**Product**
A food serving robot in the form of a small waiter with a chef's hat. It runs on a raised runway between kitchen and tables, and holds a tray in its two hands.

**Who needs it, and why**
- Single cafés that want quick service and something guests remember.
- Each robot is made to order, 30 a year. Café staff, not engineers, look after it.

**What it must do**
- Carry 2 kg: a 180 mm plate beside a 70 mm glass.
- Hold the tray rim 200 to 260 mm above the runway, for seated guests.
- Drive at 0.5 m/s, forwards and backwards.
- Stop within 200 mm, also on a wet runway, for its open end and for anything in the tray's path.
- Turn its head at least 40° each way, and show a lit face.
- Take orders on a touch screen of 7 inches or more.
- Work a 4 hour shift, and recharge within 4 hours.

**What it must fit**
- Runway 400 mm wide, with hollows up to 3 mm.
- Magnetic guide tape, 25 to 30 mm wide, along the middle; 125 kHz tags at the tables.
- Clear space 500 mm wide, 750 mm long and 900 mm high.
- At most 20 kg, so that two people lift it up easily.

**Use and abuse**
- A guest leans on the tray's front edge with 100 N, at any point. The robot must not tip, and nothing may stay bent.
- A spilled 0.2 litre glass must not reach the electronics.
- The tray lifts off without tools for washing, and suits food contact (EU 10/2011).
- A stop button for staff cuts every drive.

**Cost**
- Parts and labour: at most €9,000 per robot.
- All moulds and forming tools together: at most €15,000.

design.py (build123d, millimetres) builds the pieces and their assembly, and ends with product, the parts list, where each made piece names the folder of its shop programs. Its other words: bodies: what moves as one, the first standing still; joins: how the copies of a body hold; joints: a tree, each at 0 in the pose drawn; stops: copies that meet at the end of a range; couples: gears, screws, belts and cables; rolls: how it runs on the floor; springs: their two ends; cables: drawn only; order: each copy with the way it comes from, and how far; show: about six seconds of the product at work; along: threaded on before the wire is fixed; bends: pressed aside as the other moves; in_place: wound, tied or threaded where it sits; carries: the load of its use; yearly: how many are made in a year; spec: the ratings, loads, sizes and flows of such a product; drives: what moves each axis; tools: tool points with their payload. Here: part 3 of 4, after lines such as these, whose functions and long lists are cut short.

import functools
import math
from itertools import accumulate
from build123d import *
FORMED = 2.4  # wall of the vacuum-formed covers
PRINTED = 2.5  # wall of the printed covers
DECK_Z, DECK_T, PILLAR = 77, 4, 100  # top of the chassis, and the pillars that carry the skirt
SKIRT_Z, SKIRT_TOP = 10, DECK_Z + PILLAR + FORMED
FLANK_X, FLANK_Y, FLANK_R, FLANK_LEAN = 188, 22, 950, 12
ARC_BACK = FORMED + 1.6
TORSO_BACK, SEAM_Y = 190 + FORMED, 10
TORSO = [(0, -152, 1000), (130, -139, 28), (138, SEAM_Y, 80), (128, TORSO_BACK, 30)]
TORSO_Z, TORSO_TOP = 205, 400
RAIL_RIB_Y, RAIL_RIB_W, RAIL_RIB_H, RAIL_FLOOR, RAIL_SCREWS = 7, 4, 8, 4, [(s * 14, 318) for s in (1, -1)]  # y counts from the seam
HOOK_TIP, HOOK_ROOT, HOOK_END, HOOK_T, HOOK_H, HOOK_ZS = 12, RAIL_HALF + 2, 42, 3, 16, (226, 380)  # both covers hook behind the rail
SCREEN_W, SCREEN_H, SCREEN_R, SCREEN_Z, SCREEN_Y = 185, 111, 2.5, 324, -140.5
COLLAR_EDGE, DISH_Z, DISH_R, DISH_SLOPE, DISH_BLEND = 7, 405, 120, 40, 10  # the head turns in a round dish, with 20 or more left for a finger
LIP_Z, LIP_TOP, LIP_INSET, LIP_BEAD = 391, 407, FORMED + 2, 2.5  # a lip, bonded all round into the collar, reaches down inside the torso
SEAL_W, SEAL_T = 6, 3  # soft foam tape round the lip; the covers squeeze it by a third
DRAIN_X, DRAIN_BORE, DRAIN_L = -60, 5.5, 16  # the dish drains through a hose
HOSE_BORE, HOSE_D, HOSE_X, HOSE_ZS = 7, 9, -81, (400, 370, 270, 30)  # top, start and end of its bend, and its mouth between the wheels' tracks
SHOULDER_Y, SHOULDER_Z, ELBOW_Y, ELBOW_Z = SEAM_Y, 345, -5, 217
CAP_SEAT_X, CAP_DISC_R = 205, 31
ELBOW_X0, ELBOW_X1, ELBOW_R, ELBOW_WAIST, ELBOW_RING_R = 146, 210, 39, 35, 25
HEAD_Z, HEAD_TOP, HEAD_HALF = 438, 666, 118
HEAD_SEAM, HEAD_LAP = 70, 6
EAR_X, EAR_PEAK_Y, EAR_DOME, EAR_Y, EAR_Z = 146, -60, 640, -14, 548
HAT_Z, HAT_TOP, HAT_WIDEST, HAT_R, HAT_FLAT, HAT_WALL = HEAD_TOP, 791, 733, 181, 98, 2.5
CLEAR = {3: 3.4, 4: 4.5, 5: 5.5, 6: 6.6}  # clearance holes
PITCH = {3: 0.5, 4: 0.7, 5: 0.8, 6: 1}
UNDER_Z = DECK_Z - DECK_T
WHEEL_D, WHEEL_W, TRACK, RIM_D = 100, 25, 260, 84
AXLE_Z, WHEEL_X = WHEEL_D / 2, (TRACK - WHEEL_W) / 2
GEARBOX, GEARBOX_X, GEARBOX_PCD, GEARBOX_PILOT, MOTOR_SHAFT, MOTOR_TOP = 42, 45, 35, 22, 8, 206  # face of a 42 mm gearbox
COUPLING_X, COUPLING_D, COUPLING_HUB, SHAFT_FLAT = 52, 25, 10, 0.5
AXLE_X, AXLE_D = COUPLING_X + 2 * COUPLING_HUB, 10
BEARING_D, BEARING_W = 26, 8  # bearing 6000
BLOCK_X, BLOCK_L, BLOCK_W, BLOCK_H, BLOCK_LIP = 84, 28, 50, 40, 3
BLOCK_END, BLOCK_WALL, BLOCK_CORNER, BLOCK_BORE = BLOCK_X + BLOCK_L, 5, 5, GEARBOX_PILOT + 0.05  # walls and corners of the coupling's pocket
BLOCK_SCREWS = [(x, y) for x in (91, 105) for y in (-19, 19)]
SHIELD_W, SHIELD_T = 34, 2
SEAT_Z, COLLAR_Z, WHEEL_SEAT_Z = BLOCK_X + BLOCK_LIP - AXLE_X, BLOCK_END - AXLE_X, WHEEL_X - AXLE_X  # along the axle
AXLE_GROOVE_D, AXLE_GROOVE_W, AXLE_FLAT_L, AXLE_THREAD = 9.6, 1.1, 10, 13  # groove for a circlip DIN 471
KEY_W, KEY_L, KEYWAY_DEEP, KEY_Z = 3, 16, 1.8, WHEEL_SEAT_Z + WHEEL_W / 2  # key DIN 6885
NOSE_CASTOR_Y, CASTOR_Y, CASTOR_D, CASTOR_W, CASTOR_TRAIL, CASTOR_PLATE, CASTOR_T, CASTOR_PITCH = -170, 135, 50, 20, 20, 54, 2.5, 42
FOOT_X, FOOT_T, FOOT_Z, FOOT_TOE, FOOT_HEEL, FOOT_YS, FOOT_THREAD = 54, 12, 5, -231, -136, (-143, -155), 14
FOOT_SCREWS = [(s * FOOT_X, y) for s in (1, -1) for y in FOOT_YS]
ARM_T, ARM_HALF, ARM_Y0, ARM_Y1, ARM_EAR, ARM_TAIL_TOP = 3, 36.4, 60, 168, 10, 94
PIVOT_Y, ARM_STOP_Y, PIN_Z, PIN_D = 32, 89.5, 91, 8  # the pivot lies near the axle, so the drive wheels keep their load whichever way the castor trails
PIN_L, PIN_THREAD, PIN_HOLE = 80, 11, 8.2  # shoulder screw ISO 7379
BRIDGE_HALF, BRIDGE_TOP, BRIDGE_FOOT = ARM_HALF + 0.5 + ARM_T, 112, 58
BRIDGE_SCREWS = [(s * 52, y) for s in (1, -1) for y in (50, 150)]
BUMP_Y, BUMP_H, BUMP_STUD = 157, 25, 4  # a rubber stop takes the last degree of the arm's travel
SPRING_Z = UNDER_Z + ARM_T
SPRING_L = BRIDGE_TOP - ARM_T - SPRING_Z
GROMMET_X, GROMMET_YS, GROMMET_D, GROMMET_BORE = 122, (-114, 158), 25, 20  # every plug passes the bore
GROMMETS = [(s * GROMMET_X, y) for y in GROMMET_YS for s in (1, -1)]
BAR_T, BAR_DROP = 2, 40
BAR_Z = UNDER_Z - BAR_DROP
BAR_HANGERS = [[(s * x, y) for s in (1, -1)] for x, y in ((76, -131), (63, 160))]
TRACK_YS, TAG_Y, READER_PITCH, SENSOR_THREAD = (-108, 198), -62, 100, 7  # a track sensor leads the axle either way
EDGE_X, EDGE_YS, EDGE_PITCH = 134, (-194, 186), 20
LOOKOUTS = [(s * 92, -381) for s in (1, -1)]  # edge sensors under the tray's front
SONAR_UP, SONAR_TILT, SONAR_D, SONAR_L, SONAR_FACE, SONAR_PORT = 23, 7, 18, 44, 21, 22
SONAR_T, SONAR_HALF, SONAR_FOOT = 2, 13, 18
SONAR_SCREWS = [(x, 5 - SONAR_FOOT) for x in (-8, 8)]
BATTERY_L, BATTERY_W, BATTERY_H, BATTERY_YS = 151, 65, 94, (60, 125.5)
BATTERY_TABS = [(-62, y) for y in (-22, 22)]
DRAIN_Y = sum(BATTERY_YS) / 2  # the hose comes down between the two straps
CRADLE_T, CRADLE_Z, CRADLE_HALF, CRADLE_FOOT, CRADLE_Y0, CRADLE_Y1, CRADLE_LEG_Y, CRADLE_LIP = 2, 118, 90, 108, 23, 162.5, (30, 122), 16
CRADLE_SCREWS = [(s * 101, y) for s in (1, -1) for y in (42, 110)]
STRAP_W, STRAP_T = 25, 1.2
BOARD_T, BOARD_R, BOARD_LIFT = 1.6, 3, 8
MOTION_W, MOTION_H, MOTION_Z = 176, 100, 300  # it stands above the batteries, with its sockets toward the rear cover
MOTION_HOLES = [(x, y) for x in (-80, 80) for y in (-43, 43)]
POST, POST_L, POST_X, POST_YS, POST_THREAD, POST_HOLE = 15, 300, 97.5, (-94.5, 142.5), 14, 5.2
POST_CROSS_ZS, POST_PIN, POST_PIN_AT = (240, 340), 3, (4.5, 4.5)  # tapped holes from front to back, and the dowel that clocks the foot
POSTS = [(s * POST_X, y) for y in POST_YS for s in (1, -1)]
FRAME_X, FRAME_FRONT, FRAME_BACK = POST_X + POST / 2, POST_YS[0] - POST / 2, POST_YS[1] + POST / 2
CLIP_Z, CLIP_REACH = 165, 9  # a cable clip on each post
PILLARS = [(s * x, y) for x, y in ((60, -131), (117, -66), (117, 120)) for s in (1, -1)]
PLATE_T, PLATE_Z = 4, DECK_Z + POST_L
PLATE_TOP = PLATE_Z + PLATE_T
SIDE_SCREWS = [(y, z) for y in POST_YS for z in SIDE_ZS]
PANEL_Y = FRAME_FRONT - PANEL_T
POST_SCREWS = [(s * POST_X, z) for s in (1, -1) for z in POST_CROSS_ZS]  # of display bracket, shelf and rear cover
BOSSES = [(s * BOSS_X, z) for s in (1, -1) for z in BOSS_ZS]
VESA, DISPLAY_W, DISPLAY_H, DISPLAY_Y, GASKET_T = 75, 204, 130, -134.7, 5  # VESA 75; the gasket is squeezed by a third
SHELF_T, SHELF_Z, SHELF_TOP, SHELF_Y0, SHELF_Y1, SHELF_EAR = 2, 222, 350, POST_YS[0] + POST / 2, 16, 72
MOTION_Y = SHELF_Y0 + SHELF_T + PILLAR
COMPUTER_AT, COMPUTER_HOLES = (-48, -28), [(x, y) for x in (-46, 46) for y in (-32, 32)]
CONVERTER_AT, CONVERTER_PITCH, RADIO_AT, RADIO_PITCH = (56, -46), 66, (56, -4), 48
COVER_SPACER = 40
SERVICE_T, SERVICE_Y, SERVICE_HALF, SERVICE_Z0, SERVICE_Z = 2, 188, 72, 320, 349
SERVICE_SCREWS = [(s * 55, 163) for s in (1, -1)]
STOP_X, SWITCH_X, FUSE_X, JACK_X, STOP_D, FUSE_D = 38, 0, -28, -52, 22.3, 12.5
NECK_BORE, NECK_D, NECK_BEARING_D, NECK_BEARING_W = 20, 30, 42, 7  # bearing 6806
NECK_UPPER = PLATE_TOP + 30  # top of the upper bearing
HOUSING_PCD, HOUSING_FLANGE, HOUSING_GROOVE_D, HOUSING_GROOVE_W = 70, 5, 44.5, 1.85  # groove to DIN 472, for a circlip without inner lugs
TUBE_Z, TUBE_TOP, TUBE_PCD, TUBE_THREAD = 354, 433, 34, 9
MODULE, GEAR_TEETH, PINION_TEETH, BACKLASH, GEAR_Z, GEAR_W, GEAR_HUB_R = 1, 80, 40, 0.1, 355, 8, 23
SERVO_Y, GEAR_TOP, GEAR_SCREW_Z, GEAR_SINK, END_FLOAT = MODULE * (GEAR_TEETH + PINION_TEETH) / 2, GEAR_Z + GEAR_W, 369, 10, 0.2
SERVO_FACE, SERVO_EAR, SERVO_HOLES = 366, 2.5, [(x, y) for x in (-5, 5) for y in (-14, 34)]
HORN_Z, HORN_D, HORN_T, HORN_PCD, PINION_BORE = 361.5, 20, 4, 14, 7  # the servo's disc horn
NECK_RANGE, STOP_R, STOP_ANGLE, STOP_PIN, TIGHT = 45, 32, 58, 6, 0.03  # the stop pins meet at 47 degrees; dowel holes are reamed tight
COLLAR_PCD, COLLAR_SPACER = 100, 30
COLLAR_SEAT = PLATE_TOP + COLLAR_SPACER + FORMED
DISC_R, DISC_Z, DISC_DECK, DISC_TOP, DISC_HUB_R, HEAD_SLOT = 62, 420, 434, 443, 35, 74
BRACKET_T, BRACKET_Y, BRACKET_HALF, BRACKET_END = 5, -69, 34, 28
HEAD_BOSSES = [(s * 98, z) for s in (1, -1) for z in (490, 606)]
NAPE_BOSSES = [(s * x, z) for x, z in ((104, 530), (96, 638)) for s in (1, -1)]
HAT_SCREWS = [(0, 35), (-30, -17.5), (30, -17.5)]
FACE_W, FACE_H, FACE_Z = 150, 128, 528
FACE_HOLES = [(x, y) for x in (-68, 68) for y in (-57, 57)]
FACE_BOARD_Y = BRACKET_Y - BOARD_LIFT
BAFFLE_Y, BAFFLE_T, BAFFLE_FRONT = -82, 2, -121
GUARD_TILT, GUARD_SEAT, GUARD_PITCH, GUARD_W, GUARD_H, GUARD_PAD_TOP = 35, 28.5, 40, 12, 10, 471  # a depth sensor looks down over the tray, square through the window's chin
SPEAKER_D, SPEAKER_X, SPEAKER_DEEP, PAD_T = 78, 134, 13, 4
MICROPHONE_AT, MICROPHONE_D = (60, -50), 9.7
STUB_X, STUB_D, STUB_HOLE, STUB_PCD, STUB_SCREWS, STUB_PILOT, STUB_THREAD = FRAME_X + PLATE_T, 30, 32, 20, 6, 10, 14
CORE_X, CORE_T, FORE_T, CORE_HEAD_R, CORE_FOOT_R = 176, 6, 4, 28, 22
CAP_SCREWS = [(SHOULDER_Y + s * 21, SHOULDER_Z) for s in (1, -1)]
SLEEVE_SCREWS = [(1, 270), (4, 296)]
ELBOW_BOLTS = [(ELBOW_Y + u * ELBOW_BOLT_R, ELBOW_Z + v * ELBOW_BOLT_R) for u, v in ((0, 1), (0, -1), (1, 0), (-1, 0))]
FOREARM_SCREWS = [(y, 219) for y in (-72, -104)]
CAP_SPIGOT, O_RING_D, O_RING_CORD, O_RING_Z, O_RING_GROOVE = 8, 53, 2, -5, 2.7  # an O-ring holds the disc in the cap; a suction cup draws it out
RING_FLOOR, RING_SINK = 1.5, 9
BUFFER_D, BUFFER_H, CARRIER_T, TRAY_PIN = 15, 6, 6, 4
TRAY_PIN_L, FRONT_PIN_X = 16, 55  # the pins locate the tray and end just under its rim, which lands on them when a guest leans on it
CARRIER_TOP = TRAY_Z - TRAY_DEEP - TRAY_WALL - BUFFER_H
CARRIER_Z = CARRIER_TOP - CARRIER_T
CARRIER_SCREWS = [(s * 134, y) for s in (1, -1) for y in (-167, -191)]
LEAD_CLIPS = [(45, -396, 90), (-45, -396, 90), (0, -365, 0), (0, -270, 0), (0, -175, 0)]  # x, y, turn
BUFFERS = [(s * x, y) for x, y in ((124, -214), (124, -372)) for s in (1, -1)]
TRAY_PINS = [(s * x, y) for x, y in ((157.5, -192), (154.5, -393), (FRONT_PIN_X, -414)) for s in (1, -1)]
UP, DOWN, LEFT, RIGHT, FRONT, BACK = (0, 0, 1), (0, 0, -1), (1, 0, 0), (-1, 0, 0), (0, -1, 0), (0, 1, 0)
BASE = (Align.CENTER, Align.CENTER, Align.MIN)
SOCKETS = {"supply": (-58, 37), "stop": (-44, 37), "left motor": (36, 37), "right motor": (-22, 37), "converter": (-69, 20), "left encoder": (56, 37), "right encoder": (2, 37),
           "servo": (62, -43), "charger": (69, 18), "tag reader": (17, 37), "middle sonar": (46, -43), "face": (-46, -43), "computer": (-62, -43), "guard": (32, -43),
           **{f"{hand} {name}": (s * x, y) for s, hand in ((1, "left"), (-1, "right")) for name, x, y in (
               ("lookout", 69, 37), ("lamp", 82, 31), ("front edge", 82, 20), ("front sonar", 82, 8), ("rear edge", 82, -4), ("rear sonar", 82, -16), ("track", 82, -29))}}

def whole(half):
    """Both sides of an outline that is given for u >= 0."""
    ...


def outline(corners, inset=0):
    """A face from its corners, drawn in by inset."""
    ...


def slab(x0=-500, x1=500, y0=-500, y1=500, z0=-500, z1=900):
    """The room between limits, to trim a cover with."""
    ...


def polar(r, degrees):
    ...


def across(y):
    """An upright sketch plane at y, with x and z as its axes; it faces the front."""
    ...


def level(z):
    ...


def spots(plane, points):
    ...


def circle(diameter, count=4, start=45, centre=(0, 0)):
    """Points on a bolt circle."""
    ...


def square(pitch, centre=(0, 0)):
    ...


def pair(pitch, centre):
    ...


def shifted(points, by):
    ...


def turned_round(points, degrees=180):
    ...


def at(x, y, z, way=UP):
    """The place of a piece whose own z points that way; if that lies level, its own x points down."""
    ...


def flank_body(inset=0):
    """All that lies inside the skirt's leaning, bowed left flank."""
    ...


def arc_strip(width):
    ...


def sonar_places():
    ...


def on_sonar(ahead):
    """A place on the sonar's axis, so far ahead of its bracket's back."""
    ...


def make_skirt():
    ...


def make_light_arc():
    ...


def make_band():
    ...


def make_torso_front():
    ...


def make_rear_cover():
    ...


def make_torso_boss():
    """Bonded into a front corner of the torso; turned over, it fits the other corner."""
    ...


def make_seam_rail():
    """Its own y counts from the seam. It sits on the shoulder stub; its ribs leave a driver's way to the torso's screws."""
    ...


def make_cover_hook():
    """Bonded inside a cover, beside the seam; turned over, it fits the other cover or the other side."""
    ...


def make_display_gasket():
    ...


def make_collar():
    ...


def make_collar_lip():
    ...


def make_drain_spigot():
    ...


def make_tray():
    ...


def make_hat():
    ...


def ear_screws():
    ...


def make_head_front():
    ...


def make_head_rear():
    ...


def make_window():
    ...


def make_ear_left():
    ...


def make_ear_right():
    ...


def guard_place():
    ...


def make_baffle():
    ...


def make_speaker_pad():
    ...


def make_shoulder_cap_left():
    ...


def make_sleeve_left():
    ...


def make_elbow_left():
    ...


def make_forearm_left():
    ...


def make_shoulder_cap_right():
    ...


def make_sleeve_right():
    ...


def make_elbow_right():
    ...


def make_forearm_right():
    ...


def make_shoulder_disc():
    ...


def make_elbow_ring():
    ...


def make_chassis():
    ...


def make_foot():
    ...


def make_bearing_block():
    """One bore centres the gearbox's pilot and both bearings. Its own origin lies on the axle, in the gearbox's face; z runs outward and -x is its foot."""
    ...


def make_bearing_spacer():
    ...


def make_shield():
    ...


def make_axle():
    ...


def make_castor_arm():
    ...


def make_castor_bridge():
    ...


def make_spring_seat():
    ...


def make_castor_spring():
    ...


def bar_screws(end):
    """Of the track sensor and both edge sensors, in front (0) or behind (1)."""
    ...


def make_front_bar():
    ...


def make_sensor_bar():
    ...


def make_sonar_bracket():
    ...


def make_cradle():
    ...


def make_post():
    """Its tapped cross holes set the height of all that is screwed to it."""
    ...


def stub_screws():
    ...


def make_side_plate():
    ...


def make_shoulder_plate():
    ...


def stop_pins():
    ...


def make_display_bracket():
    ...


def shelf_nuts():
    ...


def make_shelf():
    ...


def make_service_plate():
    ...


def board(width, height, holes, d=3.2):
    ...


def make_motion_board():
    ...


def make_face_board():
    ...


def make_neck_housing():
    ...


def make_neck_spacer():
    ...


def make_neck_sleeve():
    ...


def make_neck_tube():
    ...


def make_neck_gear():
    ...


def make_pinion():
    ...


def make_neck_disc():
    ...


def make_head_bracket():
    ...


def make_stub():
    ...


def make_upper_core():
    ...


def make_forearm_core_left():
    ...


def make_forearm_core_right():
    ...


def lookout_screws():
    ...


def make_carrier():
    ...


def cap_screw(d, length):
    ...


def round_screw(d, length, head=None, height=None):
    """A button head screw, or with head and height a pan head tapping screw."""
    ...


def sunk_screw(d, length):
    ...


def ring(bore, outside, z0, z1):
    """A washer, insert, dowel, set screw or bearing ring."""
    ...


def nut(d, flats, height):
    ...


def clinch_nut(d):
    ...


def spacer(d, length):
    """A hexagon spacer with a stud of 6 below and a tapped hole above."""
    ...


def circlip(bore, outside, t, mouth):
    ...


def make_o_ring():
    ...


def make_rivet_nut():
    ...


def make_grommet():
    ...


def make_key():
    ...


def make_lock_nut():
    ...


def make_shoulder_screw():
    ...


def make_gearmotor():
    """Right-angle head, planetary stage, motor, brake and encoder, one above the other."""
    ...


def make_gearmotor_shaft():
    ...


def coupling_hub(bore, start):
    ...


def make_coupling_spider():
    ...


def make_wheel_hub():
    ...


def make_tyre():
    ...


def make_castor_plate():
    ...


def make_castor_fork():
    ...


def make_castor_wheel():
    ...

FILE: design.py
@functools.cache
def sensor(length, width, height, pitch):
    """A sensor that hangs by two M3 screws."""
    with BuildPart() as case:
        with BuildSketch():
            RectangleRounded(length, width, 2)
        extrude(amount=-height)
        with Locations(pair(pitch, (0, 0))):
            Hole(1.5, SENSOR_THREAD)
    return case.part


def make_sonar():
    with BuildPart() as sonar:
        add(ring(0, SONAR_D, -SONAR_L, 0))
        Hole(SONAR_D / 2 - 2, 0.5)
    return sonar.part


def make_battery():
    with BuildPart() as battery:
        with BuildSketch():
            RectangleRounded(BATTERY_L, BATTERY_W, 3)
        extrude(amount=BATTERY_H)
        with spots(level(BATTERY_H), BATTERY_TABS):
            Box(4.8, 0.8, 6, align=BASE)  # 4.8 mm tabs
    return battery.part


def make_strap():
    loop = whole([(BATTERY_L / 2, -CRADLE_T, 0), (BATTERY_L / 2, BATTERY_H, 0)])
    with BuildPart() as strap:
        extrude(Plane.XZ * (outline(loop, -STRAP_T) - outline(loop)), amount=STRAP_W / 2, both=True)
        with Locations((-20, 0, BATTERY_H + STRAP_T)):
            Box(36, STRAP_W + 4, 7, align=BASE)
    return strap.part


def make_display():
    with BuildPart() as display:
        with BuildSketch():
            RectangleRounded(150, 104, 6)
        extrude(amount=PANEL_Y - DISPLAY_Y)
        with BuildSketch(level(PANEL_Y - DISPLAY_Y)):
            RectangleRounded(DISPLAY_W, DISPLAY_H, 3)
        extrude(amount=-12)
        with Locations(square(VESA)):
            Hole(2, 8)
    return display.part


def make_computer():
    with BuildPart() as computer:
        add(board(100, 72, COMPUTER_HOLES))
        with Locations((0, 0, BOARD_T)):
            Box(54, 44, 4, align=BASE)
            with GridLocations(5.2, 0, 11, 1):
                Box(1.6, 44, 18, align=BASE)
        with spots(level(BOARD_T), [(x, s * 30) for x in (-26, 0, 26) for s in (1, -1)]):
            Box(16, 11, 13, align=BASE)  # sockets
    return computer.part


def module(pitch, width, height):
    """A potted module with two ears."""
    with BuildPart() as case:
        Box(pitch + 8, width, 2, align=BASE)
        Box(pitch - 9, width, height, align=BASE)
        with Locations(pair(pitch, (0, 0))):
            Hole(CLEAR[3] / 2)
    return case.part


def make_servo():
    with BuildPart() as case:
        with Locations((0, 10, SERVO_FACE)):
            Box(20, 40, 34, align=BASE)
        with Locations((0, 10, PLATE_Z - SERVO_EAR)):
            Box(20, 54, SERVO_EAR, align=BASE)
        with spots(level(PLATE_Z), SERVO_HOLES):
            Hole(CLEAR[3] / 2, 3)
        with Locations((0, 0, SERVO_FACE)):
            Hole(3.03, 12)
    return case.part


def make_servo_output():
    with BuildPart() as output:
        add([ring(0, 6, HORN_Z, SERVO_FACE + 11.9), ring(0, HORN_D, HORN_Z, HORN_Z + HORN_T)])
        with spots(level(HORN_Z), circle(HORN_PCD)):
            Hole(1.5, HORN_T)
    return output.part


def make_stop_button():
    with BuildPart() as button:
        revolve(Plane.XZ * outline([(0, -38, 0), (10, -38, 0), (10, -16, 0), (11, -16, 0), (11, 0, 0), (14.5, 0, 0), (14.5, 9, 0), (9, 9, 0), (9, 14, 0),
                                    (20, 14, 1), (20, 24, 6), (0, 26, 0)]))
        with spots(level(-42), pair(10, (0, 0))):
            Box(0.8, 4.8, 8)
    return button.part


def make_main_switch():
    with BuildPart() as switch:
        add([slab(-9.5, 9.5, -6.35, 6.35, -11, 0), slab(-10.5, 10.5, -7.5, 7.5, 0, 2)])
        extrude(Plane.XZ * outline([(-8.3, 2, 0), (8.3, 2, 0), (8.3, 5, 0), (-8.3, 3, 0)]), amount=5, both=True)
        with spots(level(-14), pair(7, (0, 0))):
            Box(0.8, 4.8, 6.2)
    return switch.part


def make_fuse_holder():
    with BuildPart() as holder:
        add([ring(0, 15, 0, 3), ring(0, 11, 3, 9), ring(0, 12, -10, 0), ring(0, 10, -26, -10)])
        with spots(level(-29), pair(6, (0, 0))):
            Box(0.8, 4.8, 6)
    return holder.part


def make_charge_socket():
    with BuildPart() as socket:
        add([ring(5.6, 10, 0, 2), ring(5.6, 8, -8, 0), ring(0, 6.5, -13, -8), ring(0, 2, -8, 0)])
    return socket.part


def make_speaker():
    with BuildPart() as speaker:
        revolve(Plane.XZ * outline([(0, -SPEAKER_DEEP, 0), (17, -SPEAKER_DEEP, 0), (17, -7, 0), (36, -2.5, 0), (SPEAKER_D / 2, -2.5, 0), (SPEAKER_D / 2, 0, 0),
                                    (35, 0, 0), (10, -5, 0), (0, -3, 0)]))
    return speaker.part


def make_light_strip():
    with BuildPart() as strip:
        add(arc_strip(8) & flank_body(ARC_BACK))
        add(flank_body(ARC_BACK + 3), mode=Mode.SUBTRACT)
    return strip.part


def make_collar_seal():
    with BuildPart() as seal:
        extrude(level(TORSO_TOP - SEAL_W) * (outline(whole(TORSO), LIP_INSET - SEAL_T) - outline(whole(TORSO), LIP_INSET)), amount=SEAL_W)
    return seal.part


def make_drain_hose():
    top, upper, lower, mouth = HOSE_ZS
    with BuildPart() as hose:
        with BuildLine(mode=Mode.PRIVATE) as way:
            Line((DRAIN_X, top), (DRAIN_X, upper))
            bend = TangentArc((DRAIN_X, upper), ((DRAIN_X + HOSE_X) / 2, (upper + lower) / 2), tangent=(0, -1))
            TangentArc(bend @ 1, (HOSE_X, lower), tangent=bend % 1)
            Line((HOSE_X, lower), (HOSE_X, mouth))
        with BuildSketch(Plane((DRAIN_X, DRAIN_Y, top))):
            Circle(HOSE_D / 2)
            Circle(HOSE_BORE / 2, mode=Mode.SUBTRACT)
        sweep(path=across(DRAIN_Y) * way.wire())
    return hose.part


def make_cable_clip():
    """An open ring that the leads are laid into from the side, on a square pad."""
    with BuildPart() as clip:
        with BuildSketch(Plane.YZ):
            add(outline(whole([(5, 0, 0), (5, 4, 0)])))
            with Locations((0, CLIP_REACH)):
                Circle(7.5)
                Circle(6, mode=Mode.SUBTRACT)
                Rectangle(2.5, 8, align=(Align.CENTER, Align.MIN), mode=Mode.SUBTRACT)
        extrude(amount=4, both=True)
        Box(POST - 1, POST - 1, 1.5, align=BASE)
    return clip.part


def make_lead_clip():
    with BuildPart() as clip:
        extrude(Plane.XZ * outline([(-5, -6, 1), (4, -6, 0), (4, -2.5, 0), (3, -2.5, 0), (3, -5, 0), (-4, -5, 0), (-4, -1, 0), (5, -1, 0), (5, 0, 0), (-5, 0, 0)]), amount=5, both=True)
    return clip.part


def make_buffer(height=BUFFER_H, stud=CARRIER_T):
    with BuildPart() as buffer:
        add([ring(0, BUFFER_D, 0, height), ring(0, 4, -stud, 0)])
    return buffer.part


if __name__ == "__main__":
    sides = [Location(), Rot(0, 0, 180)]  # the right drive is the left one, turned round
    flanks = [Location(), Pos(0, 2 * FLANK_Y) * sides[1]]
    arms = [(1, LEFT), (-1, RIGHT)]
    castors = [Pos(0, y, UNDER_Z) for y in (NOSE_CASTOR_Y, CASTOR_Y)]
    sonars = sonar_places()
    on_axle = lambda x: [side * at(x, 0, AXLE_Z, LEFT) for side in sides]
    bearing_seats = [side * at(x, 0, AXLE_Z, LEFT) for side in sides for x in (BLOCK_X + BLOCK_LIP, BLOCK_END - BEARING_W)]
    neck_seats = [Pos(0, 0, z) for z in (PLATE_TOP, NECK_UPPER - NECK_BEARING_W)]
    in_mesh = Pos(0, SERVO_Y) * Rot(0, 0, 180 / PINION_TEETH)
    on_top = lambda z, points, way=UP: [at(x, y, z, way) for x, y in points]
    on_face = lambda y, points, way: [at(x, y, z, way) for x, z in points]
    on_arms = lambda x, points, flip=1: [at(s * x, y, z, tuple(flip * v for v in way)) for s, way in arms for y, z in points]
    on_panel = lambda x: at(x, SERVICE_Y, SERVICE_Z, BACK)
    behind_panel = lambda x: at(x, SERVICE_Y - SERVICE_T, SERVICE_Z, FRONT)
    copies = lambda piece, places: [place * piece for place in places]
    shoulder, elbow = [(SHOULDER_Y, SHOULDER_Z)], [(ELBOW_Y, ELBOW_Z)]
    face_holes = shifted(FACE_HOLES, (0, FACE_Z))
    motion_holes, computer_holes = shifted(MOTION_HOLES, (0, MOTION_Z)), shifted(COMPUTER_HOLES, COMPUTER_AT)
    hangers, under_bar, tag_holes = BAR_HANGERS[0] + BAR_HANGERS[1], BAR_Z - BAR_T, pair(READER_PITCH, (0, TAG_Y))

    assembly = Compound(children=[
        make_chassis(),  # Chassis-1
        *copies(make_grommet(), on_top(UNDER_Z, GROMMETS)),  # Grommet
        *copies(make_gearmotor(), sides),  # Gearmotor
        *copies(make_gearmotor_shaft(), on_axle(GEARBOX_X)),  # Gearmotor shaft

        *copies(cap_screw(4, 75), [place * Pos(u, v) for place in on_axle(BLOCK_END + SHIELD_T) for u, v in circle(GEARBOX_PCD)]),  # Gearmotor screw
        *copies(coupling_hub(MOTOR_SHAFT, -30), on_axle(COUPLING_X)),  # Coupling motor hub
        *copies(make_coupling_spider(), on_axle(COUPLING_X + COUPLING_HUB)),  # Coupling spider
        *copies(coupling_hub(AXLE_D, 60), [side * at(AXLE_X + COUPLING_HUB, 0, AXLE_Z, RIGHT) for side in sides]),  # Coupling axle hub
        *copies(ring(0, 4, -8, 0), [side * at(x + COUPLING_HUB / 2, 0, AXLE_Z - d / 2 + SHAFT_FLAT - 8, DOWN) for side in sides for x, d in ((COUPLING_X, MOTOR_SHAFT), (AXLE_X, AXLE_D))]),  # Coupling set screw
        *copies(make_bearing_block(), on_axle(GEARBOX_X)),  # Bearing block
        *copies(cap_screw(5, 50), on_top(UNDER_Z - BLOCK_H, BLOCK_SCREWS + turned_round(BLOCK_SCREWS), DOWN)),  # Block screw
        *copies(clinch_nut(5), on_top(DECK_Z, BLOCK_SCREWS + turned_round(BLOCK_SCREWS))),  # Block nut
        *copies(ring(15.3, BEARING_D, 0, BEARING_W), bearing_seats),  # Axle bearing outer ring
        *copies(ring(AXLE_D, 15.1, 0, BEARING_W), bearing_seats),  # Axle bearing inner ring
        *copies(make_bearing_spacer(), on_axle(BLOCK_X + BLOCK_LIP + BEARING_W)),  # Bearing spacer
        *copies(make_shield(), on_axle(BLOCK_END)),  # Shield
        *copies(make_axle(), on_axle(AXLE_X)),  # Axle
        *copies(circlip(AXLE_GROOVE_D, 13.2, 1, 2), on_axle(AXLE_X + SEAT_Z - 1.05)),  # Axle circlip
        *copies(make_key(), [place * Pos(AXLE_D / 2 - KEYWAY_DEEP, 0) for place in on_axle(AXLE_X + KEY_Z)]),  # Key
        *copies(make_wheel_hub(), on_axle(WHEEL_X)),  # Wheel hub
        *copies(make_tyre(), on_axle(WHEEL_X)),  # Tyre
        *copies(ring(4.3, 16, 0, 1.5), on_axle(WHEEL_X + WHEEL_W)),  # Wheel washer
        *copies(round_screw(4, 12), on_axle(WHEEL_X + WHEEL_W + 1.5)),  # Wheel screw
        *copies(make_castor_plate(), castors),  # Castor plate
        *copies(make_castor_fork(), castors),  # Castor fork
        *copies(make_castor_wheel(), [place * at(0, CASTOR_TRAIL, CASTOR_D / 2 - UNDER_Z, LEFT) for place in castors]),  # Castor wheel
        *copies(cap_screw(5, 10), [place * at(x, y, -CASTOR_T, DOWN) for place in castors for x, y in square(CASTOR_PITCH)]),  # Castor screw
        *copies(clinch_nut(5), on_top(DECK_Z, square(CASTOR_PITCH, (0, NOSE_CASTOR_Y))) + on_top(SPRING_Z, square(CASTOR_PITCH, (0, CASTOR_Y)))),  # Castor nut
        make_castor_arm(),  # Castor arm-1
        make_castor_bridge(),  # Castor bridge-1
        *copies(make_shoulder_screw(), [at(PIN_L / 2, y, PIN_Z, LEFT) for y in (PIVOT_Y, ARM_STOP_Y)]),  # Castor pin
        *copies(make_lock_nut(), [at(-PIN_L / 2, y, PIN_Z, RIGHT) for y in (PIVOT_Y, ARM_STOP_Y)]),  # Castor pin nut
        *copies(make_spring_seat(), [at(0, CASTOR_Y, SPRING_Z), at(0, CASTOR_Y, SPRING_Z + SPRING_L, DOWN)]),  # Spring seat
        Pos(0, CASTOR_Y, SPRING_Z) * make_castor_spring(),  # Castor spring-1
        at(0, BUMP_Y, BRIDGE_TOP - ARM_T, DOWN) * make_buffer(BUMP_H, BUMP_STUD),  # Bump stop-1
        *copies(cap_screw(4, 8), on_top(DECK_Z + ARM_T, BRIDGE_SCREWS)),  # Bridge screw
        *copies(make_foot(), on_top(0, pair(2 * FOOT_X, (0, 0)))),  # Anti-tip foot
        *copies(cap_screw(5, 16), on_top(DECK_Z, FOOT_SCREWS)),  # Foot screw

        make_front_bar(),  # Front bar-1
        make_sensor_bar(),  # Sensor bar-1
        *copies(spacer(4, BAR_DROP), on_top(UNDER_Z, hangers, DOWN)),  # Bar spacer
        *copies(cap_screw(4, 8), on_top(under_bar, hangers, DOWN)),  # Bar screw
        *copies(sensor(120, 20, 15, READER_PITCH), [Pos(0, y, under_bar) for y in TRACK_YS]),  # Track sensor
        Pos(0, TAG_Y, BAR_Z) * sensor(112, 20, 12, READER_PITCH),  # Tag reader-1
        *copies(spacer(3, BAR_DROP), on_top(BAR_Z, tag_holes)),  # Reader spacer
        *copies(cap_screw(3, 10), on_top(DECK_Z, tag_holes)),  # Reader screw
        *copies(sensor(30, 13, 12, EDGE_PITCH), [Pos(s * EDGE_X, y, under_bar) for y in EDGE_YS for s in (1, -1)]),  # Edge sensor
        *copies(cap_screw(3, 6), on_top(BAR_Z, bar_screws(0) + bar_screws(1))),  # Sensor screw
        *copies(make_sonar_bracket(), sonars),  # Sonar bracket
        *copies(cap_screw(3, 5), [place * at(x, y, SONAR_T) for place in sonars for x, y in SONAR_SCREWS]),  # Sonar bracket screw
        *copies(make_sonar(), [place * on_sonar(SONAR_FACE) for place in sonars]),  # Sonar
        *copies(nut(SONAR_D, 24, 4), [place * on_sonar(ahead) for place in sonars for ahead in (SONAR_T, -4)]),  # Sonar nut
        make_cradle(),  # Cradle-1
        *copies(cap_screw(4, 6), on_top(DECK_Z + CRADLE_T, CRADLE_SCREWS)),  # Cradle screw
        *copies(make_battery(), [Pos(0, y, CRADLE_Z) for y in BATTERY_YS]),  # Battery
        *copies(make_strap(), [Pos(0, y, CRADLE_Z) for y in BATTERY_YS]),  # Battery strap
        Pos(0, MOTION_Y, MOTION_Z) * Rot(-90, 0, 0) * make_motion_board(),  # Motion board-1
        *copies(cap_screw(4, 8), on_face(MOTION_Y + BOARD_T, motion_holes, BACK)),  # Motion board screw
        *copies(spacer(3, BOARD_LIFT), on_top(SHELF_Z, computer_holes) + on_face(BRACKET_Y, face_holes, FRONT)),  # Board spacer
        *copies(cap_screw(3, 6), on_top(SHELF_Z + BOARD_LIFT + BOARD_T, computer_holes)),  # Board screw

        *copies(spacer(4, PILLAR), on_top(DECK_Z, PILLARS) + on_face(SHELF_Y0 + SHELF_T, motion_holes, BACK)),  # Pillar
        make_skirt(),  # Skirt-1
        *copies(make_light_arc(), flanks),  # Light arc
        *copies(make_light_strip(), flanks),  # Light strip
        make_band(),  # Waist band-1
        *copies(round_screw(4, 12), on_top(SKIRT_TOP + FORMED, PILLARS)),  # Skirt screw

        *copies(make_post(), on_top(DECK_Z, POSTS)),  # Post
        *copies(cap_screw(5, 16), on_top(UNDER_Z, POSTS, DOWN) + on_top(PLATE_TOP, POSTS)),  # Post screw
        *copies(ring(0, POST_PIN, 0, 10), on_top(UNDER_Z, shifted(POSTS, POST_PIN_AT))),  # Post pin
        *copies(make_cable_clip(), [at(x, y - math.copysign(POST / 2, y), CLIP_Z, BACK if y < 0 else FRONT) for x, y in POSTS]),  # Cable clip
        make_shelf(),  # Shelf-1
        *copies(round_screw(5, 8), on_face(SHELF_Y0 + SHELF_T, POST_SCREWS, BACK)),  # Shelf screw
        *copies(clinch_nut(3), on_top(SHELF_Z - SHELF_T, shelf_nuts(), DOWN)),  # Shelf nut
        *copies(clinch_nut(4), on_face(SHELF_Y0, motion_holes, FRONT)),  # Pillar nut
        Pos(*COMPUTER_AT, SHELF_Z + BOARD_LIFT) * make_computer(),  # Computer-1
        Pos(*CONVERTER_AT, SHELF_Z) * module(CONVERTER_PITCH, 40, 20),  # Converter-1
        Pos(*RADIO_AT, SHELF_Z) * module(RADIO_PITCH, 26, 12),  # Radio-1
        *copies(cap_screw(3, 6), on_top(SHELF_Z + 2, pair(CONVERTER_PITCH, CONVERTER_AT) + pair(RADIO_PITCH, RADIO_AT))),  # Module screw
        *copies(make_side_plate(), [Pos(s * (FRAME_X + PLATE_T / 2), 0) for s, _ in arms]),  # Side plate
        *copies(round_screw(5, 12), on_arms(STUB_X, SIDE_SCREWS)),  # Side plate screw
        *copies(make_seam_rail(), [Pos(0, SEAM_Y) * side for side in sides]),  # Seam rail
        *copies(cap_screw(4, 8), on_arms(STUB_X + RAIL_FLOOR, shifted(RAIL_SCREWS, (SEAM_Y, 0)))),  # Rail screw
        *copies(make_cover_hook(), [Pos(0, SEAM_Y, z) * Rot(cover, 0, 0) * Rot(0, side, 0) for cover in (180, 0) for side in (0, 180) for z in HOOK_ZS]),  # Cover hook
        make_display_bracket(),  # Display bracket-1
        *copies(round_screw(5, 10), on_face(PANEL_Y, POST_SCREWS, FRONT)),  # Display bracket screw
        Pos(0, PANEL_Y, SCREEN_Z) * Rot(90, 0, 0) * make_display(),  # Display-1
        *copies(cap_screw(4, 8), on_face(FRAME_FRONT, square(VESA, (0, SCREEN_Z)), BACK)),  # Display screw
        Pos(0, DISPLAY_Y, SCREEN_Z) * Rot(90, 0, 0) * make_display_gasket(),  # Display gasket-1
        make_torso_front(),  # Torso front-1
        *copies(make_torso_boss(), [Pos(0, 0, z) * Rot(0, 180 * (x < 0), 0) for x, z in BOSSES]),  # Torso boss
        *copies(ring(4, 5, -6, 0), on_face(PANEL_Y, BOSSES, BACK) + on_face(BRACKET_Y, HEAD_BOSSES, BACK) + on_face(HEAD_SEAM, NAPE_BOSSES, BACK)),  # Insert
        *copies(cap_screw(4, 10), on_face(FRAME_FRONT, BOSSES, BACK)),  # Torso screw
        make_rear_cover(),  # Rear cover-1
        *copies(spacer(5, COVER_SPACER), on_face(FRAME_BACK, POST_SCREWS, BACK)),  # Cover spacer
        *copies(round_screw(5, 10), on_face(TORSO_BACK, POST_SCREWS, BACK)),  # Cover screw
        make_shoulder_plate(),  # Shoulder plate-1
        make_service_plate(),  # Service plate-1
        *copies(round_screw(4, 6), on_top(PLATE_TOP + SERVICE_T, SERVICE_SCREWS)),  # Service plate screw
        on_panel(STOP_X) * make_stop_button(),  # Stop button-1
        behind_panel(STOP_X) * nut(22, 27, 5),  # Stop button nut-1
        on_panel(SWITCH_X) * make_main_switch(),  # Main switch-1
        on_panel(FUSE_X) * make_fuse_holder(),  # Fuse holder-1
        behind_panel(FUSE_X) * nut(12, 15, 3),  # Fuse holder nut-1
        on_panel(JACK_X) * make_charge_socket(),  # Charge socket-1
        behind_panel(JACK_X) * nut(8, 13, 4),  # Charge socket nut-1
        make_collar(),  # Collar-1
        make_collar_lip(),  # Collar lip-1
        make_collar_seal(),  # Collar seal-1
        Pos(DRAIN_X, DRAIN_Y, DISH_Z - FORMED) * make_drain_spigot(),  # Drain spigot-1
        make_drain_hose(),  # Drain hose-1
        Pos(DRAIN_X, DRAIN_Y, HOSE_ZS[0]) * ring(HOSE_D, HOSE_D + 1.4, -9, -3),  # Hose clip-1
        *copies(spacer(4, COLLAR_SPACER), on_top(PLATE_TOP, circle(COLLAR_PCD))),  # Collar spacer
        *copies(round_screw(4, 10), on_top(COLLAR_SEAT, circle(COLLAR_PCD))),  # Collar screw

        Pos(0, 0, PLATE_TOP) * make_neck_housing(),  # Neck housing-1
        *copies(cap_screw(4, 10), on_top(PLATE_TOP + HOUSING_FLANGE, circle(HOUSING_PCD, start=0))),  # Housing screw
        *copies(ring(34.2, NECK_BEARING_D, 0, NECK_BEARING_W), neck_seats),  # Neck bearing outer ring
        *copies(ring(NECK_D, 34, 0, NECK_BEARING_W), neck_seats),  # Neck bearing inner ring
        Pos(0, 0, PLATE_TOP + NECK_BEARING_W) * make_neck_spacer(),  # Neck spacer-1
        Pos(0, 0, PLATE_TOP + NECK_BEARING_W) * make_neck_sleeve(),  # Neck sleeve-1
        Pos(0, 0, NECK_UPPER + 0.05) * circlip(36.5, HOUSING_GROOVE_D, 1.75, 10),  # Neck circlip-1
        make_neck_tube(),  # Neck tube-1
        make_neck_gear(),  # Neck gear-1
        *copies(sunk_screw(4, 12), on_arms(GEAR_HUB_R - 0.5, [(0, GEAR_SCREW_Z)])),  # Gear screw
        *copies(ring(0, STOP_PIN, 0, 20), on_top(PLATE_TOP + HOUSING_FLANGE, stop_pins(), DOWN)),  # Stop pin
        Pos(0, -STOP_R, GEAR_Z) * ring(0, STOP_PIN, 0, 18),  # Gear pin-1
        Pos(0, SERVO_Y) * make_servo(),  # Servo-1
        in_mesh * make_servo_output(),  # Servo output-1
        *copies(cap_screw(3, 6), on_top(PLATE_Z - SERVO_EAR, shifted(SERVO_HOLES, (0, SERVO_Y)), DOWN)),  # Servo screw
        in_mesh * make_pinion(),  # Pinion-1
        *copies(cap_screw(3, 10), [in_mesh * place for place in on_top(GEAR_Z, circle(HORN_PCD), DOWN)]),  # Pinion screw
        make_neck_disc(),  # Neck disc-1
        make_head_bracket(),  # Head bracket-1
        *copies(cap_screw(4, 20), on_top(DISC_TOP + BRACKET_T, circle(TUBE_PCD))),  # Neck screw
        Pos(0, FACE_BOARD_Y, FACE_Z) * Rot(90, 0, 0) * make_face_board(),  # Face board-1
        make_baffle(),  # Baffle-1
        guard_place() * module(GUARD_PITCH, GUARD_W, GUARD_H),  # Depth sensor-1
        *copies(round_screw(2.9, 9.5, 5.5, 2.4), [guard_place() * place for place in on_top(2, pair(GUARD_PITCH, (0, 0)))]),  # Depth sensor screw
        *copies(round_screw(3, 12), on_face(BAFFLE_Y - BAFFLE_T, face_holes, FRONT)),  # Face board screw
        make_head_front(),  # Head front-1
        *copies(cap_screw(4, 12), on_face(BRACKET_Y + BRACKET_T, HEAD_BOSSES, BACK)),  # Head screw
        make_window(),  # Face window-1
        make_head_rear(),  # Head rear-1
        *copies(cap_screw(4, 12), on_face(HEAD_SEAM + 5, NAPE_BOSSES, BACK)),  # Nape screw
        make_ear_left(),  # Left ear-1
        make_ear_right(),  # Right ear-1
        *copies(round_screw(2.9, 13, 5.5, 2.4), ear_screws()),  # Ear screw
        *copies(make_speaker(), on_arms(SPEAKER_X, [(EAR_Y, EAR_Z)])),  # Speaker
        *copies(make_speaker_pad(), on_arms(HEAD_HALF, [(EAR_Y, EAR_Z)])),  # Speaker pad
        Pos(*MICROPHONE_AT, HEAD_Z + 3) * ring(0, MICROPHONE_D, 0, 5),  # Microphone-1
        make_hat(),  # Hat-1
        *copies(make_rivet_nut(), on_top(HAT_Z, HAT_SCREWS)),  # Rivet nut
        *copies(round_screw(4, 12), on_top(HEAD_TOP - PRINTED, HAT_SCREWS, DOWN)),  # Hat screw

        *copies(make_stub(), on_arms(STUB_X, shoulder)),  # Shoulder stub
        *copies(cap_screw(5, 16), on_arms(FRAME_X, stub_screws(), -1) + on_arms(CORE_X + CORE_T, stub_screws())),  # Stub screw
        *copies(make_upper_core(), [Pos(s * (CORE_X + CORE_T / 2), 0) for s, _ in arms]),  # Upper arm core
        make_shoulder_cap_left(),  # Left shoulder cap-1
        make_shoulder_cap_right(),  # Right shoulder cap-1
        *copies(round_screw(3.5, 16, 6.6, 2.9), on_arms(CORE_X + CORE_T, CAP_SCREWS)),  # Cap screw
        *copies(make_shoulder_disc(), on_arms(CAP_SEAT_X, shoulder)),  # Shoulder disc
        *copies(make_o_ring(), on_arms(CAP_SEAT_X + O_RING_Z, shoulder)),  # Disc O-ring
        make_sleeve_left(),  # Left upper arm-1
        make_sleeve_right(),  # Right upper arm-1
        *copies(cap_screw(4, 10), on_arms(CORE_X - 4, SLEEVE_SCREWS, -1)),  # Upper arm screw
        make_elbow_left(),  # Left elbow-1
        make_elbow_right(),  # Right elbow-1
        *copies(make_elbow_ring(), on_arms(ELBOW_X1, elbow)),  # Elbow ring
        *copies(sunk_screw(4, 40), on_arms(ELBOW_X1 + RING_FLOOR, elbow)),  # Elbow ring screw
        make_forearm_core_left(),  # Left forearm core-1
        make_forearm_core_right(),  # Right forearm core-1
        *copies(clinch_nut(6), on_arms(CORE_X - FORE_T, ELBOW_BOLTS, -1) + on_top(CARRIER_Z - FORE_T, CARRIER_SCREWS, DOWN)),  # Core nut
        *copies(ring(6.4, 12, 0, 1.6), on_arms(CORE_X + CORE_T, ELBOW_BOLTS)),  # Elbow washer
        *copies(cap_screw(6, 16), on_arms(CORE_X + CORE_T + 1.6, ELBOW_BOLTS)),  # Elbow bolt
        make_forearm_left(),  # Left forearm-1
        make_forearm_right(),  # Right forearm-1
        *copies(round_screw(3.5, 13, 6.6, 2.9), on_arms(CORE_X - FORE_T, FOREARM_SCREWS, -1)),  # Forearm screw
        make_carrier(),  # Tray carrier-1
        *copies(round_screw(6, 16), on_top(CARRIER_TOP, CARRIER_SCREWS)),  # Carrier screw
        *copies(sensor(30, 13, 12, EDGE_PITCH), on_top(CARRIER_Z, LOOKOUTS)),  # Lookout sensor
        *copies(round_screw(3, 10), on_top(CARRIER_TOP, lookout_screws())),  # Lookout screw
        *copies(make_lead_clip(), [Pos(x, y, CARRIER_Z) * Rot(0, 0, turn) for x, y, turn in LEAD_CLIPS]),  # Lead clip
        *copies(make_buffer(), on_top(CARRIER_TOP, BUFFERS)),  # Buffer
        *copies(ring(0, TRAY_PIN, 0, TRAY_PIN_L), on_top(CARRIER_Z, TRAY_PINS)),  # Tray pin
        make_tray(),  # Tray-1
    ])


WHITE, NAVY = "#f4f5f2", "#17244f"


def made(folder, material, finish):
    return {"folder": folder, "material": material, "finish": finish}


def bought(name, finish, grams, *threads, **more):
    return {"bought": name, "finish": finish, "grams": grams, **({"threads": list(threads)} if threads else {}), **more}


def thread(d, start, end, male=False, pitch=None):
    return {"male": male, "d": d, "pitch": pitch or PITCH[d], "from": list(start), "to": list(end)}


def tapped_at(d, points, z0, z1):
    return [thread(d, (*p, z0), (*p, z1)) for p in points]


def hex_spacer(d, length, grams, material="aluminium", finish="aluminium"):
    return bought(f"{material} hexagon spacer M{d} x {length}, male-female", finish, grams, thread(d, (0, 0, 0), (0, 0, -6), True),
                  thread(d, (0, 0, length), (0, 0, length - min(10, length - 1.5))))


def named(piece, first, last=None):
    """Copies 1 to first, or first to last."""
    return [f"{piece}-{k}" for k in (range(first, last + 1) if last else range(1, first + 1))]


def share(piece, count, side):
    """The copies of one side, 1 (left) or 2 (right), which has count of them."""
    return named(piece, count * (side - 1) + 1, count * side)


def put(what, way=None, travel=30):
    return {"put": [what] if isinstance(what, str) else what, **({"from": list(way), "travel": travel} if way else {})}


def group(name, steps, way, travel):
    return [{"group": name, "steps": steps}, put("@" + name, way, travel)]


def lead(d, colour, *points):
    """A cable through points; above the neck disc it turns with the head."""
    ways = [(Vector(points[min(k + 1, len(points) - 1)]) - Vector(points[max(k - 1, 0)])).normalized() for k in range(len(points))]
    return {"d": d, "finish": colour + " rubber", "through": [["head" if p[2] > TUBE_TOP else "frame", list(p), [round(v, 2) for v in w]] for p, w in zip(points, ways)]}


def twin(d, by, *points):
    """A red and a black core, side by side."""
    return [lead(d, colour, *(tuple(p + s * q for p, q in zip(point, by)) for point in points)) for s, colour in ((1, "red"), (-1, "black"))]


def plug(name, reach=22, way=1, pin=(0, 0)):
    """A lead's bend into a socket on the motion board, from below (1) or above (-1); it stands reach behind the board. A single core ends off the middle, at its pin."""
    x, y, z = SOCKETS[name][0] + pin[0], MOTION_Y + BOARD_T + 3, MOTION_Z - SOCKETS[name][1] + pin[1]
    return [(x, y + reach, z - 16 * way), (x, y + reach - 5, z - 5 * way), (x, y + reach - 16, z), (x, y, z)]


def up_post(side, end, place, name):
    """A lead's way through the clip of a front (0) or rear (1) post, in one of its four places, and on to a socket."""
    dx, dy = polar(3.2, 90 * place)
    x, y = side * (POST_X + dx), POST_YS[end] + (POST / 2 + CLIP_REACH) * (1 - 2 * end) + dy
    socket = plug(name, 32 - SOCKETS[name][1] / 3)
    onward = [(x, y - 22, 208), (x - side * 8, socket[0][1] + 10, 244)] if end else [(x, y + 10, 196), (x, y + 36, 206 + dy), (x, 4, 210 + dy), (x - side * 6, socket[0][1] - 6, 228)]
    return [(x, y, CLIP_Z - 14), (x, y, CLIP_Z + 12), *onward, *socket]


def through_chassis(side, end, dx):
    """A lead's way up through a front (0) or rear (1) grommet, and round the post."""
    x, y = side * (GROMMET_X + dx), GROMMET_YS[end]
    onward = [(x - side * 3, y - 12, 110), (x - side * 12, y - 30, 134)] if end else [(x - side * 2, y + 12, 110), (x - side * 12, y + 32, 134)]
    return [(x, y, UNDER_Z - 10), (x, y, DECK_Z + 8), *onward]


def over_board(name, x):
    """A lead's way from a socket in the top row, over the motion board's edge, to its front."""
    return [*plug(name, 26, -1)[::-1], (x, 38, 370), (x, 18, 372), (x, -1, 362), (x, -8, 342)]


def sonar_tail(k):
    """Where the lead leaves a sonar."""
    return [tuple(round(v) for v in (sonar_places()[k] * on_sonar(SONAR_FACE - SONAR_L - behind)).position) for behind in (0, 9)]


def drive_steps(k, out, inward):
    bearings = [[f"Axle bearing outer ring-{n}", f"Axle bearing inner ring-{n}"] for n in (2 * k - 1, 2 * k)]
    axle = [put(f"Axle-{k}"), put(bearings[1], inward, 45), put(f"Bearing spacer-{k}", inward, 40), put(bearings[0], inward), put(f"Axle circlip-{k}", inward)]
    drive = [put(f"Bearing block-{k}"), put([f"Coupling motor hub-{k}", f"Coupling spider-{k}", f"Coupling axle hub-{k}"], DOWN, 40),
             put([f"Gearmotor-{k}", f"Gearmotor shaft-{k}"], inward), *group(f"axle {k}", axle, out, 60), put(f"Shield-{k}", out, 40),
             put(share("Gearmotor screw", 4, k), out, 80), put(share("Coupling set screw", 2, k), DOWN), put(f"Key-{k}", DOWN, 10)]
    return [*group(f"drive {k}", drive, DOWN, 150), put(share("Block screw", 4, k), DOWN, 60), put([f"Wheel hub-{k}", f"Tyre-{k}"], out, 40),
            put(f"Wheel washer-{k}", out), put(f"Wheel screw-{k}", out)]


def castor_steps(k):
    return [put([f"Castor plate-{k}", f"Castor fork-{k}", f"Castor wheel-{k}"], DOWN), put(share("Castor screw", 4, k), DOWN, 60)]


def bar_steps(k, bar):
    sensors = [put(bar), put([f"Track sensor-{k}", *share("Edge sensor", 2, k)], DOWN), put(share("Sensor screw", 6, k), UP)]
    return [put(share("Bar spacer", 2, k), DOWN), *group(f"sensor bar {k}", sensors, DOWN, 50), put(share("Bar screw", 2, k), DOWN)]


def sonar_steps(k):
    axis = Plane(sonar_places()[k - 1] * on_sonar(0)).z_dir
    ahead, behind = ([round(way * v, 4) for v in axis] for way in (1, -26))
    return [put(f"Sonar bracket-{k}", UP), put(share("Sonar bracket screw", 2, k), UP), put(f"Sonar-{k}", ahead, 50),
            {"put": [f"Sonar nut-{2 * k}"], "path": [behind, [0, 0, 110]]}, put(f"Sonar nut-{2 * k - 1}", ahead)]


def shoulder_steps(k, out, inward):
    steps = [put(f"Side plate-{k}"), put(f"Shoulder stub-{k}", out), put(share("Stub screw", STUB_SCREWS, k), inward)]
    return [*group(f"side plate {k}", steps, out, 40), put(share("Side plate screw", 4, k), out), put(f"Seam rail-{k}", out, 80), put(share("Rail screw", 2, k), out, 40)]


def arm_steps(k, hand, out, inward):
    core = [put(f"{hand} forearm core-1"), put(share("Core nut", 4, k), inward, 10), put(share("Core nut", 2, k + 4), DOWN)]
    arm = [put(f"Upper arm core-{k}"), put(f"{hand} upper arm-1", (0, -0.1, -1), 130), put(share("Upper arm screw", 2, k), inward, 40),
           put(f"{hand} shoulder cap-1", UP, 100), put(share("Cap screw", 2, k), out, 45), put(f"{hand} elbow-1", DOWN, 70),
           *group(f"forearm core {k}", core, FRONT, 70), put(share("Elbow washer", 4, k), out, 40), put(share("Elbow bolt", 4, k), out, 50),
           put(f"{hand} forearm-1", FRONT, 190), put(share("Forearm screw", 2, k), inward, 40)]
    return [*group(f"arm {k}", arm, out, 60), put(share("Stub screw", STUB_SCREWS, k + 2), out, 50), put(f"Elbow ring-{k}", out), put(f"Elbow ring screw-{k}", out, 45),
            *group(f"shoulder disc {k}", [put(f"Shoulder disc-{k}"), put(f"Disc O-ring-{k}", inward, 10)], out, 30)]


def ear_steps(k, hand, out, inward):
    steps = [put(f"{hand} ear-1"), put(f"Speaker-{k}", inward), put(f"Speaker pad-{k}", inward)]
    return [*group(f"ear {k}", steps, out, 30), put(share("Ear screw", 2, k), BACK, 150)]


def wheel_body(k):
    single = ("Axle", "Gearmotor shaft", "Coupling motor hub", "Coupling spider", "Coupling axle hub", "Axle circlip", "Key", "Wheel hub", "Tyre", "Wheel washer", "Wheel screw")
    return [f"{piece}-{k}" for piece in single] + share("Coupling set screw", 2, k) + share("Axle bearing inner ring", 2, k)


def hinge(name, on, moves, point, axis, **more):
    return {"name": name, "type": "hinge", "on": on, "moves": moves, "at": list(point), "axis": list(axis), **more}


GEARMOTOR = "DC gear motor 24 V 25 W, 42 mm, right-angle head, 30:1, 120 rpm, with encoder and spring-applied brake"

COUPLING, WHEEL, CASTOR = "jaw coupling 25 x 30, bores 8 and 10", "drive wheel 100 x 25, polyurethane on aluminium, 10 H7 with keyway", "swivel castor 50 mm, 73 high"
SERVO, NECK_BEARING = "metal-geared servo 5 V 5 W, 200:1, 1.6 N m stall, 200 degrees, with 20 mm disc horn", "ball bearing 6806-2RS, 30 x 42 x 7"
PLATE, BAR_STOCK, PAINTED = "aluminium 5052-H32", "aluminium 6061-T6", "PA12"
STANDARD = {
    "ISO4762 M3x5": ["Sonar bracket screw"], "ISO4762 M3x6": ["Sensor screw", "Board screw", "Module screw", "Servo screw"], "ISO4762 M3x10": ["Pinion screw", "Reader screw"],
    "ISO4762 M4x6": ["Cradle screw"], "ISO4762 M4x8": ["Motion board screw", "Bridge screw", "Bar screw", "Display screw", "Rail screw"], "ISO4762 M4x75": ["Gearmotor screw"],
    "ISO4762 M4x10": ["Torso screw", "Housing screw", "Upper arm screw"], "ISO4762 M4x12": ["Head screw", "Nape screw"], "ISO4762 M4x20": ["Neck screw"],
    "ISO4762 M5x10": ["Castor screw"], "ISO4762 M5x50": ["Block screw"], "ISO4762 M5x16": ["Post screw", "Foot screw", "Stub screw"], "ISO4762 M6x16": ["Elbow bolt"],
    "ISO7380 M3x10": ["Lookout screw"], "ISO7380 M3x12": ["Face board screw"], "ISO7380 M4x6": ["Service plate screw"], "ISO7380 M4x10": ["Collar screw"],
    "ISO7380 M4x12": ["Wheel screw", "Skirt screw", "Hat screw"], "ISO7380 M5x8": ["Shelf screw"], "ISO7380 M5x10": ["Display bracket screw", "Cover screw"],
    "ISO7380 M5x12": ["Side plate screw"], "ISO7380 M6x16": ["Carrier screw"], "ISO4026 M4x8": ["Coupling set screw"], "ISO10642 M4x12": ["Gear screw"], "ISO10642 M4x40": ["Elbow ring screw"],
    "TAPPING 2.9x9.5": ["Depth sensor screw"], "TAPPING 2.9x13": ["Ear screw"], "TAPPING 3.5x13": ["Forearm screw"], "TAPPING 3.5x16": ["Cap screw"], "ORING 53x2": ["Disc O-ring"],
    "ISO2338 3x10": ["Post pin"], "ISO2338 6x20": ["Stop pin"], "ISO2338 6x18": ["Gear pin"], "ISO7089 M6": ["Elbow washer"], "ISO2338 4x16": ["Tray pin"],
    "CLINCH M3": ["Shelf nut"], "CLINCH M4": ["Pillar nut"], "CLINCH M5": ["Castor nut", "Block nut"], "CLINCH M6": ["Core nut"], "INSERT M4x6": ["Insert"],
    "ISO7040 M6": ["Castor pin nut"], "BEARING 6000": ["Axle bearing outer ring", "Axle bearing inner ring"], "ISO4035 M8x1": ["Charge socket nut"],
    "SWITCH rocker": ["Main switch"], "JACK 5.5x2.1": ["Charge socket"]}
HANDS = [(1, "Left", LEFT, RIGHT), (2, "Right", RIGHT, LEFT)]
TABS = [(x, y + at_y, CRADLE_Z + BATTERY_H + 6) for at_y in BATTERY_YS for x, y in BATTERY_TABS]  # minus, the link's two ends, plus
FLANKS = [(1, "left"), (-1, "right")]
OVER_MOTORS = SHELF_Z - 9  # height at which leads pass between motors and shelf
NECK_WAY = [(0, 0, z) for z in (326, 346, 385, 428, 456)]
GUARD_WAY = [round(v, 4) for v in Plane(guard_place()).z_dir]

product = {
    "name": "Robo Cafe waiter robot",
    "yearly": 30,
    "pieces": {
        "Skirt": made("skirt", "ABS", WHITE + " plastic"),
        "Light arc": made("light_arc", "PA12", "#9aa0ae plastic"),
        "Waist band": made("band", "ABS", NAVY + " plastic"),
        "Torso front": made("torso_front", "ABS", WHITE + " plastic"),
        "Rear cover": made("rear_cover", "ABS", WHITE + " plastic"),
        "Torso boss": made("torso_boss", "ABS", "white plastic"),
        "Cover hook": made("cover_hook", "ABS", "white plastic"),
        "Seam rail": made("seam_rail", "PA12", "white plastic"),
        "Display gasket": made("display_gasket", "foam", "black foam"),
        "Collar": made("collar", "ABS", NAVY + " plastic"),
        "Collar lip": made("collar_lip", PAINTED, NAVY + " paint"),
        "Drain spigot": made("drain_spigot", BAR_STOCK, "aluminium"),
        "Tray": made("tray", "PP", NAVY + " plastic"),
        "Hat": made("hat", "HDPE", WHITE + " plastic"),
        "Head front": made("head_front", PAINTED, WHITE + " paint"),
        "Head rear": made("head_rear", PAINTED, WHITE + " paint"),
        "Face window": made("window", "PC", "#0c04c0 clear"),
        "Baffle": made("baffle", PAINTED, "black plastic"),
        "Speaker pad": made("speaker_pad", "foam", "black foam"),
        **{f"{hand} {piece}": made(f"{folder}_{hand.lower()}", PAINTED, colour + " paint") for _, hand, *_ in HANDS
           for piece, folder, colour in (("ear", "ear", WHITE), ("shoulder cap", "shoulder_cap", NAVY), ("upper arm", "sleeve", WHITE), ("elbow", "elbow", NAVY), ("forearm", "forearm", WHITE))},
        **{piece: made(piece.lower().replace(" ", "_"), PLATE, "aluminium") for piece in (
            "Chassis", "Shield", "Front bar", "Sensor bar", "Sonar bracket", "Cradle", "Side plate", "Shoulder plate", "Display bracket", "Shelf", "Service plate", "Head bracket",
            "Castor arm", "Castor bridge")},
        "Upper arm core": made("upper_core", PLATE, "aluminium"),
        "Left forearm core": made("forearm_core_left", PLATE, "aluminium"),
        "Right forearm core": made("forearm_core_right", PLATE, "aluminium"),
        "Tray carrier": made("carrier", PLATE, NAVY + " paint"),
        "Anti-tip foot": made("foot", "acetal (POM)", "black plastic"),
        **{piece: made(piece.lower().replace(" ", "_"), BAR_STOCK, "aluminium") for piece in (
            "Bearing block", "Bearing spacer", "Spring seat", "Neck housing", "Neck spacer", "Neck sleeve", "Neck tube", "Neck disc", "Neck gear", "Shoulder disc", "Elbow ring")},
        "Shoulder stub": made("stub", BAR_STOCK, "aluminium"),
        "Axle": made("axle", "steel C45", "steel"),
        "Castor spring": made("castor_spring", "spring steel", "steel"),
        "Post": made("post", "aluminium 6063-T6", "aluminium"),
        "Pinion": made("pinion", "acetal (POM)", "white plastic"),
        "Motion board": made("motion_board", "FR4", "green plastic"),
        "Face board": made("face_board", "FR4", "black plastic"),
        **{piece: {"bought": name} for name, pieces in STANDARD.items() for piece in pieces},
        "Gearmotor": bought(GEARMOTOR, "dark grey paint", 820, *(thread(4, (GEARBOX_X, y, z), (GEARBOX_X - 8, y, z)) for y, z in circle(GEARBOX_PCD, centre=(0, AXLE_Z)))),
        "Gearmotor shaft": bought(GEARMOTOR, "steel", 15),
        "Coupling motor hub": bought(COUPLING, "aluminium", 15, thread(4, (COUPLING_D / 2, 0, COUPLING_HUB / 2), (MOTOR_SHAFT / 2, 0, COUPLING_HUB / 2))),
        "Coupling spider": bought(COUPLING, "red plastic", 3),
        "Coupling axle hub": bought(COUPLING, "aluminium", 14, thread(4, (COUPLING_D / 2, 0, COUPLING_HUB / 2), (AXLE_D / 2, 0, COUPLING_HUB / 2))),
        "Wheel hub": bought(WHEEL, "aluminium", 130),
        "Tyre": bought(WHEEL, "dark grey rubber", 68),
        "Wheel washer": bought("large washer 4.3 x 16 x 1.5", "zinc steel", 2),
        "Key": bought("parallel key DIN 6885 A 3 x 3 x 16", "steel", 1),
        "Axle circlip": bought("circlip DIN 471 10 x 1", "blackened steel", 0.4, flexible=True),
        "Neck circlip": bought("inverted circlip JV 42 x 1.75, without inner lugs", "blackened steel", 5),
        "Castor plate": bought(CASTOR, "zinc steel", 80),
        "Castor fork": bought(CASTOR, "zinc steel", 65),
        "Castor wheel": bought(CASTOR, "dark grey rubber", 40),
        "Castor pin": bought("shoulder screw ISO 7379 8 x 80, M6", "blackened steel", 38, thread(6, (0, 0, -PIN_L), (0, 0, -PIN_L - PIN_THREAD), True)),
        "Rivet nut": bought("knurled rivet nut M4", "aluminium", 1, thread(4, (0, 0, -0.8), (0, 0, 10))),
        "Board spacer": hex_spacer(3, BOARD_LIFT, 0.6),
        "Bar spacer": hex_spacer(4, BAR_DROP, 4.5),
        "Reader spacer": hex_spacer(3, BAR_DROP, 1.2, "nylon", "black plastic"),
        "Pillar": hex_spacer(4, PILLAR, 11),
        "Collar spacer": hex_spacer(4, COLLAR_SPACER, 3.3),
        "Cover spacer": hex_spacer(5, COVER_SPACER, 6),
        "Light strip": bought("side-bending blue LED strip 8 x 3 x 380 in a PVC jacket, 5 V 1 W", "#3a50e0 plastic", 12, material="PVC"),
        "Cable clip": bought("self-adhesive nylon cable clip 12 mm", "black plastic", 1),
        "Lead clip": bought("self-adhesive nylon cable clip 4 mm", "black plastic", 0.3),
        "Grommet": bought("rubber grommet 25 x 4, bore 20", "black rubber", 2, material="rubber"),
        "Collar seal": bought("self-adhesive soft EPDM foam sealing tape 6 x 3", "black foam", 3, material="foam"),
        "Drain hose": bought("silicone hose 7 x 9", "white rubber", 11, material="silicone"),
        "Hose clip": bought("spring band hose clip 9 mm", "zinc steel", 1),
        "Bump stop": bought("rubber buffer 15 x 25 with M4 stud", "black rubber", 8, thread(4, (0, 0, 0), (0, 0, -BUMP_STUD), True), material="rubber"),
        "Buffer": bought("rubber buffer 15 x 6 with M4 stud", "black rubber", 3, thread(4, (0, 0, 0), (0, 0, -CARRIER_T), True)),
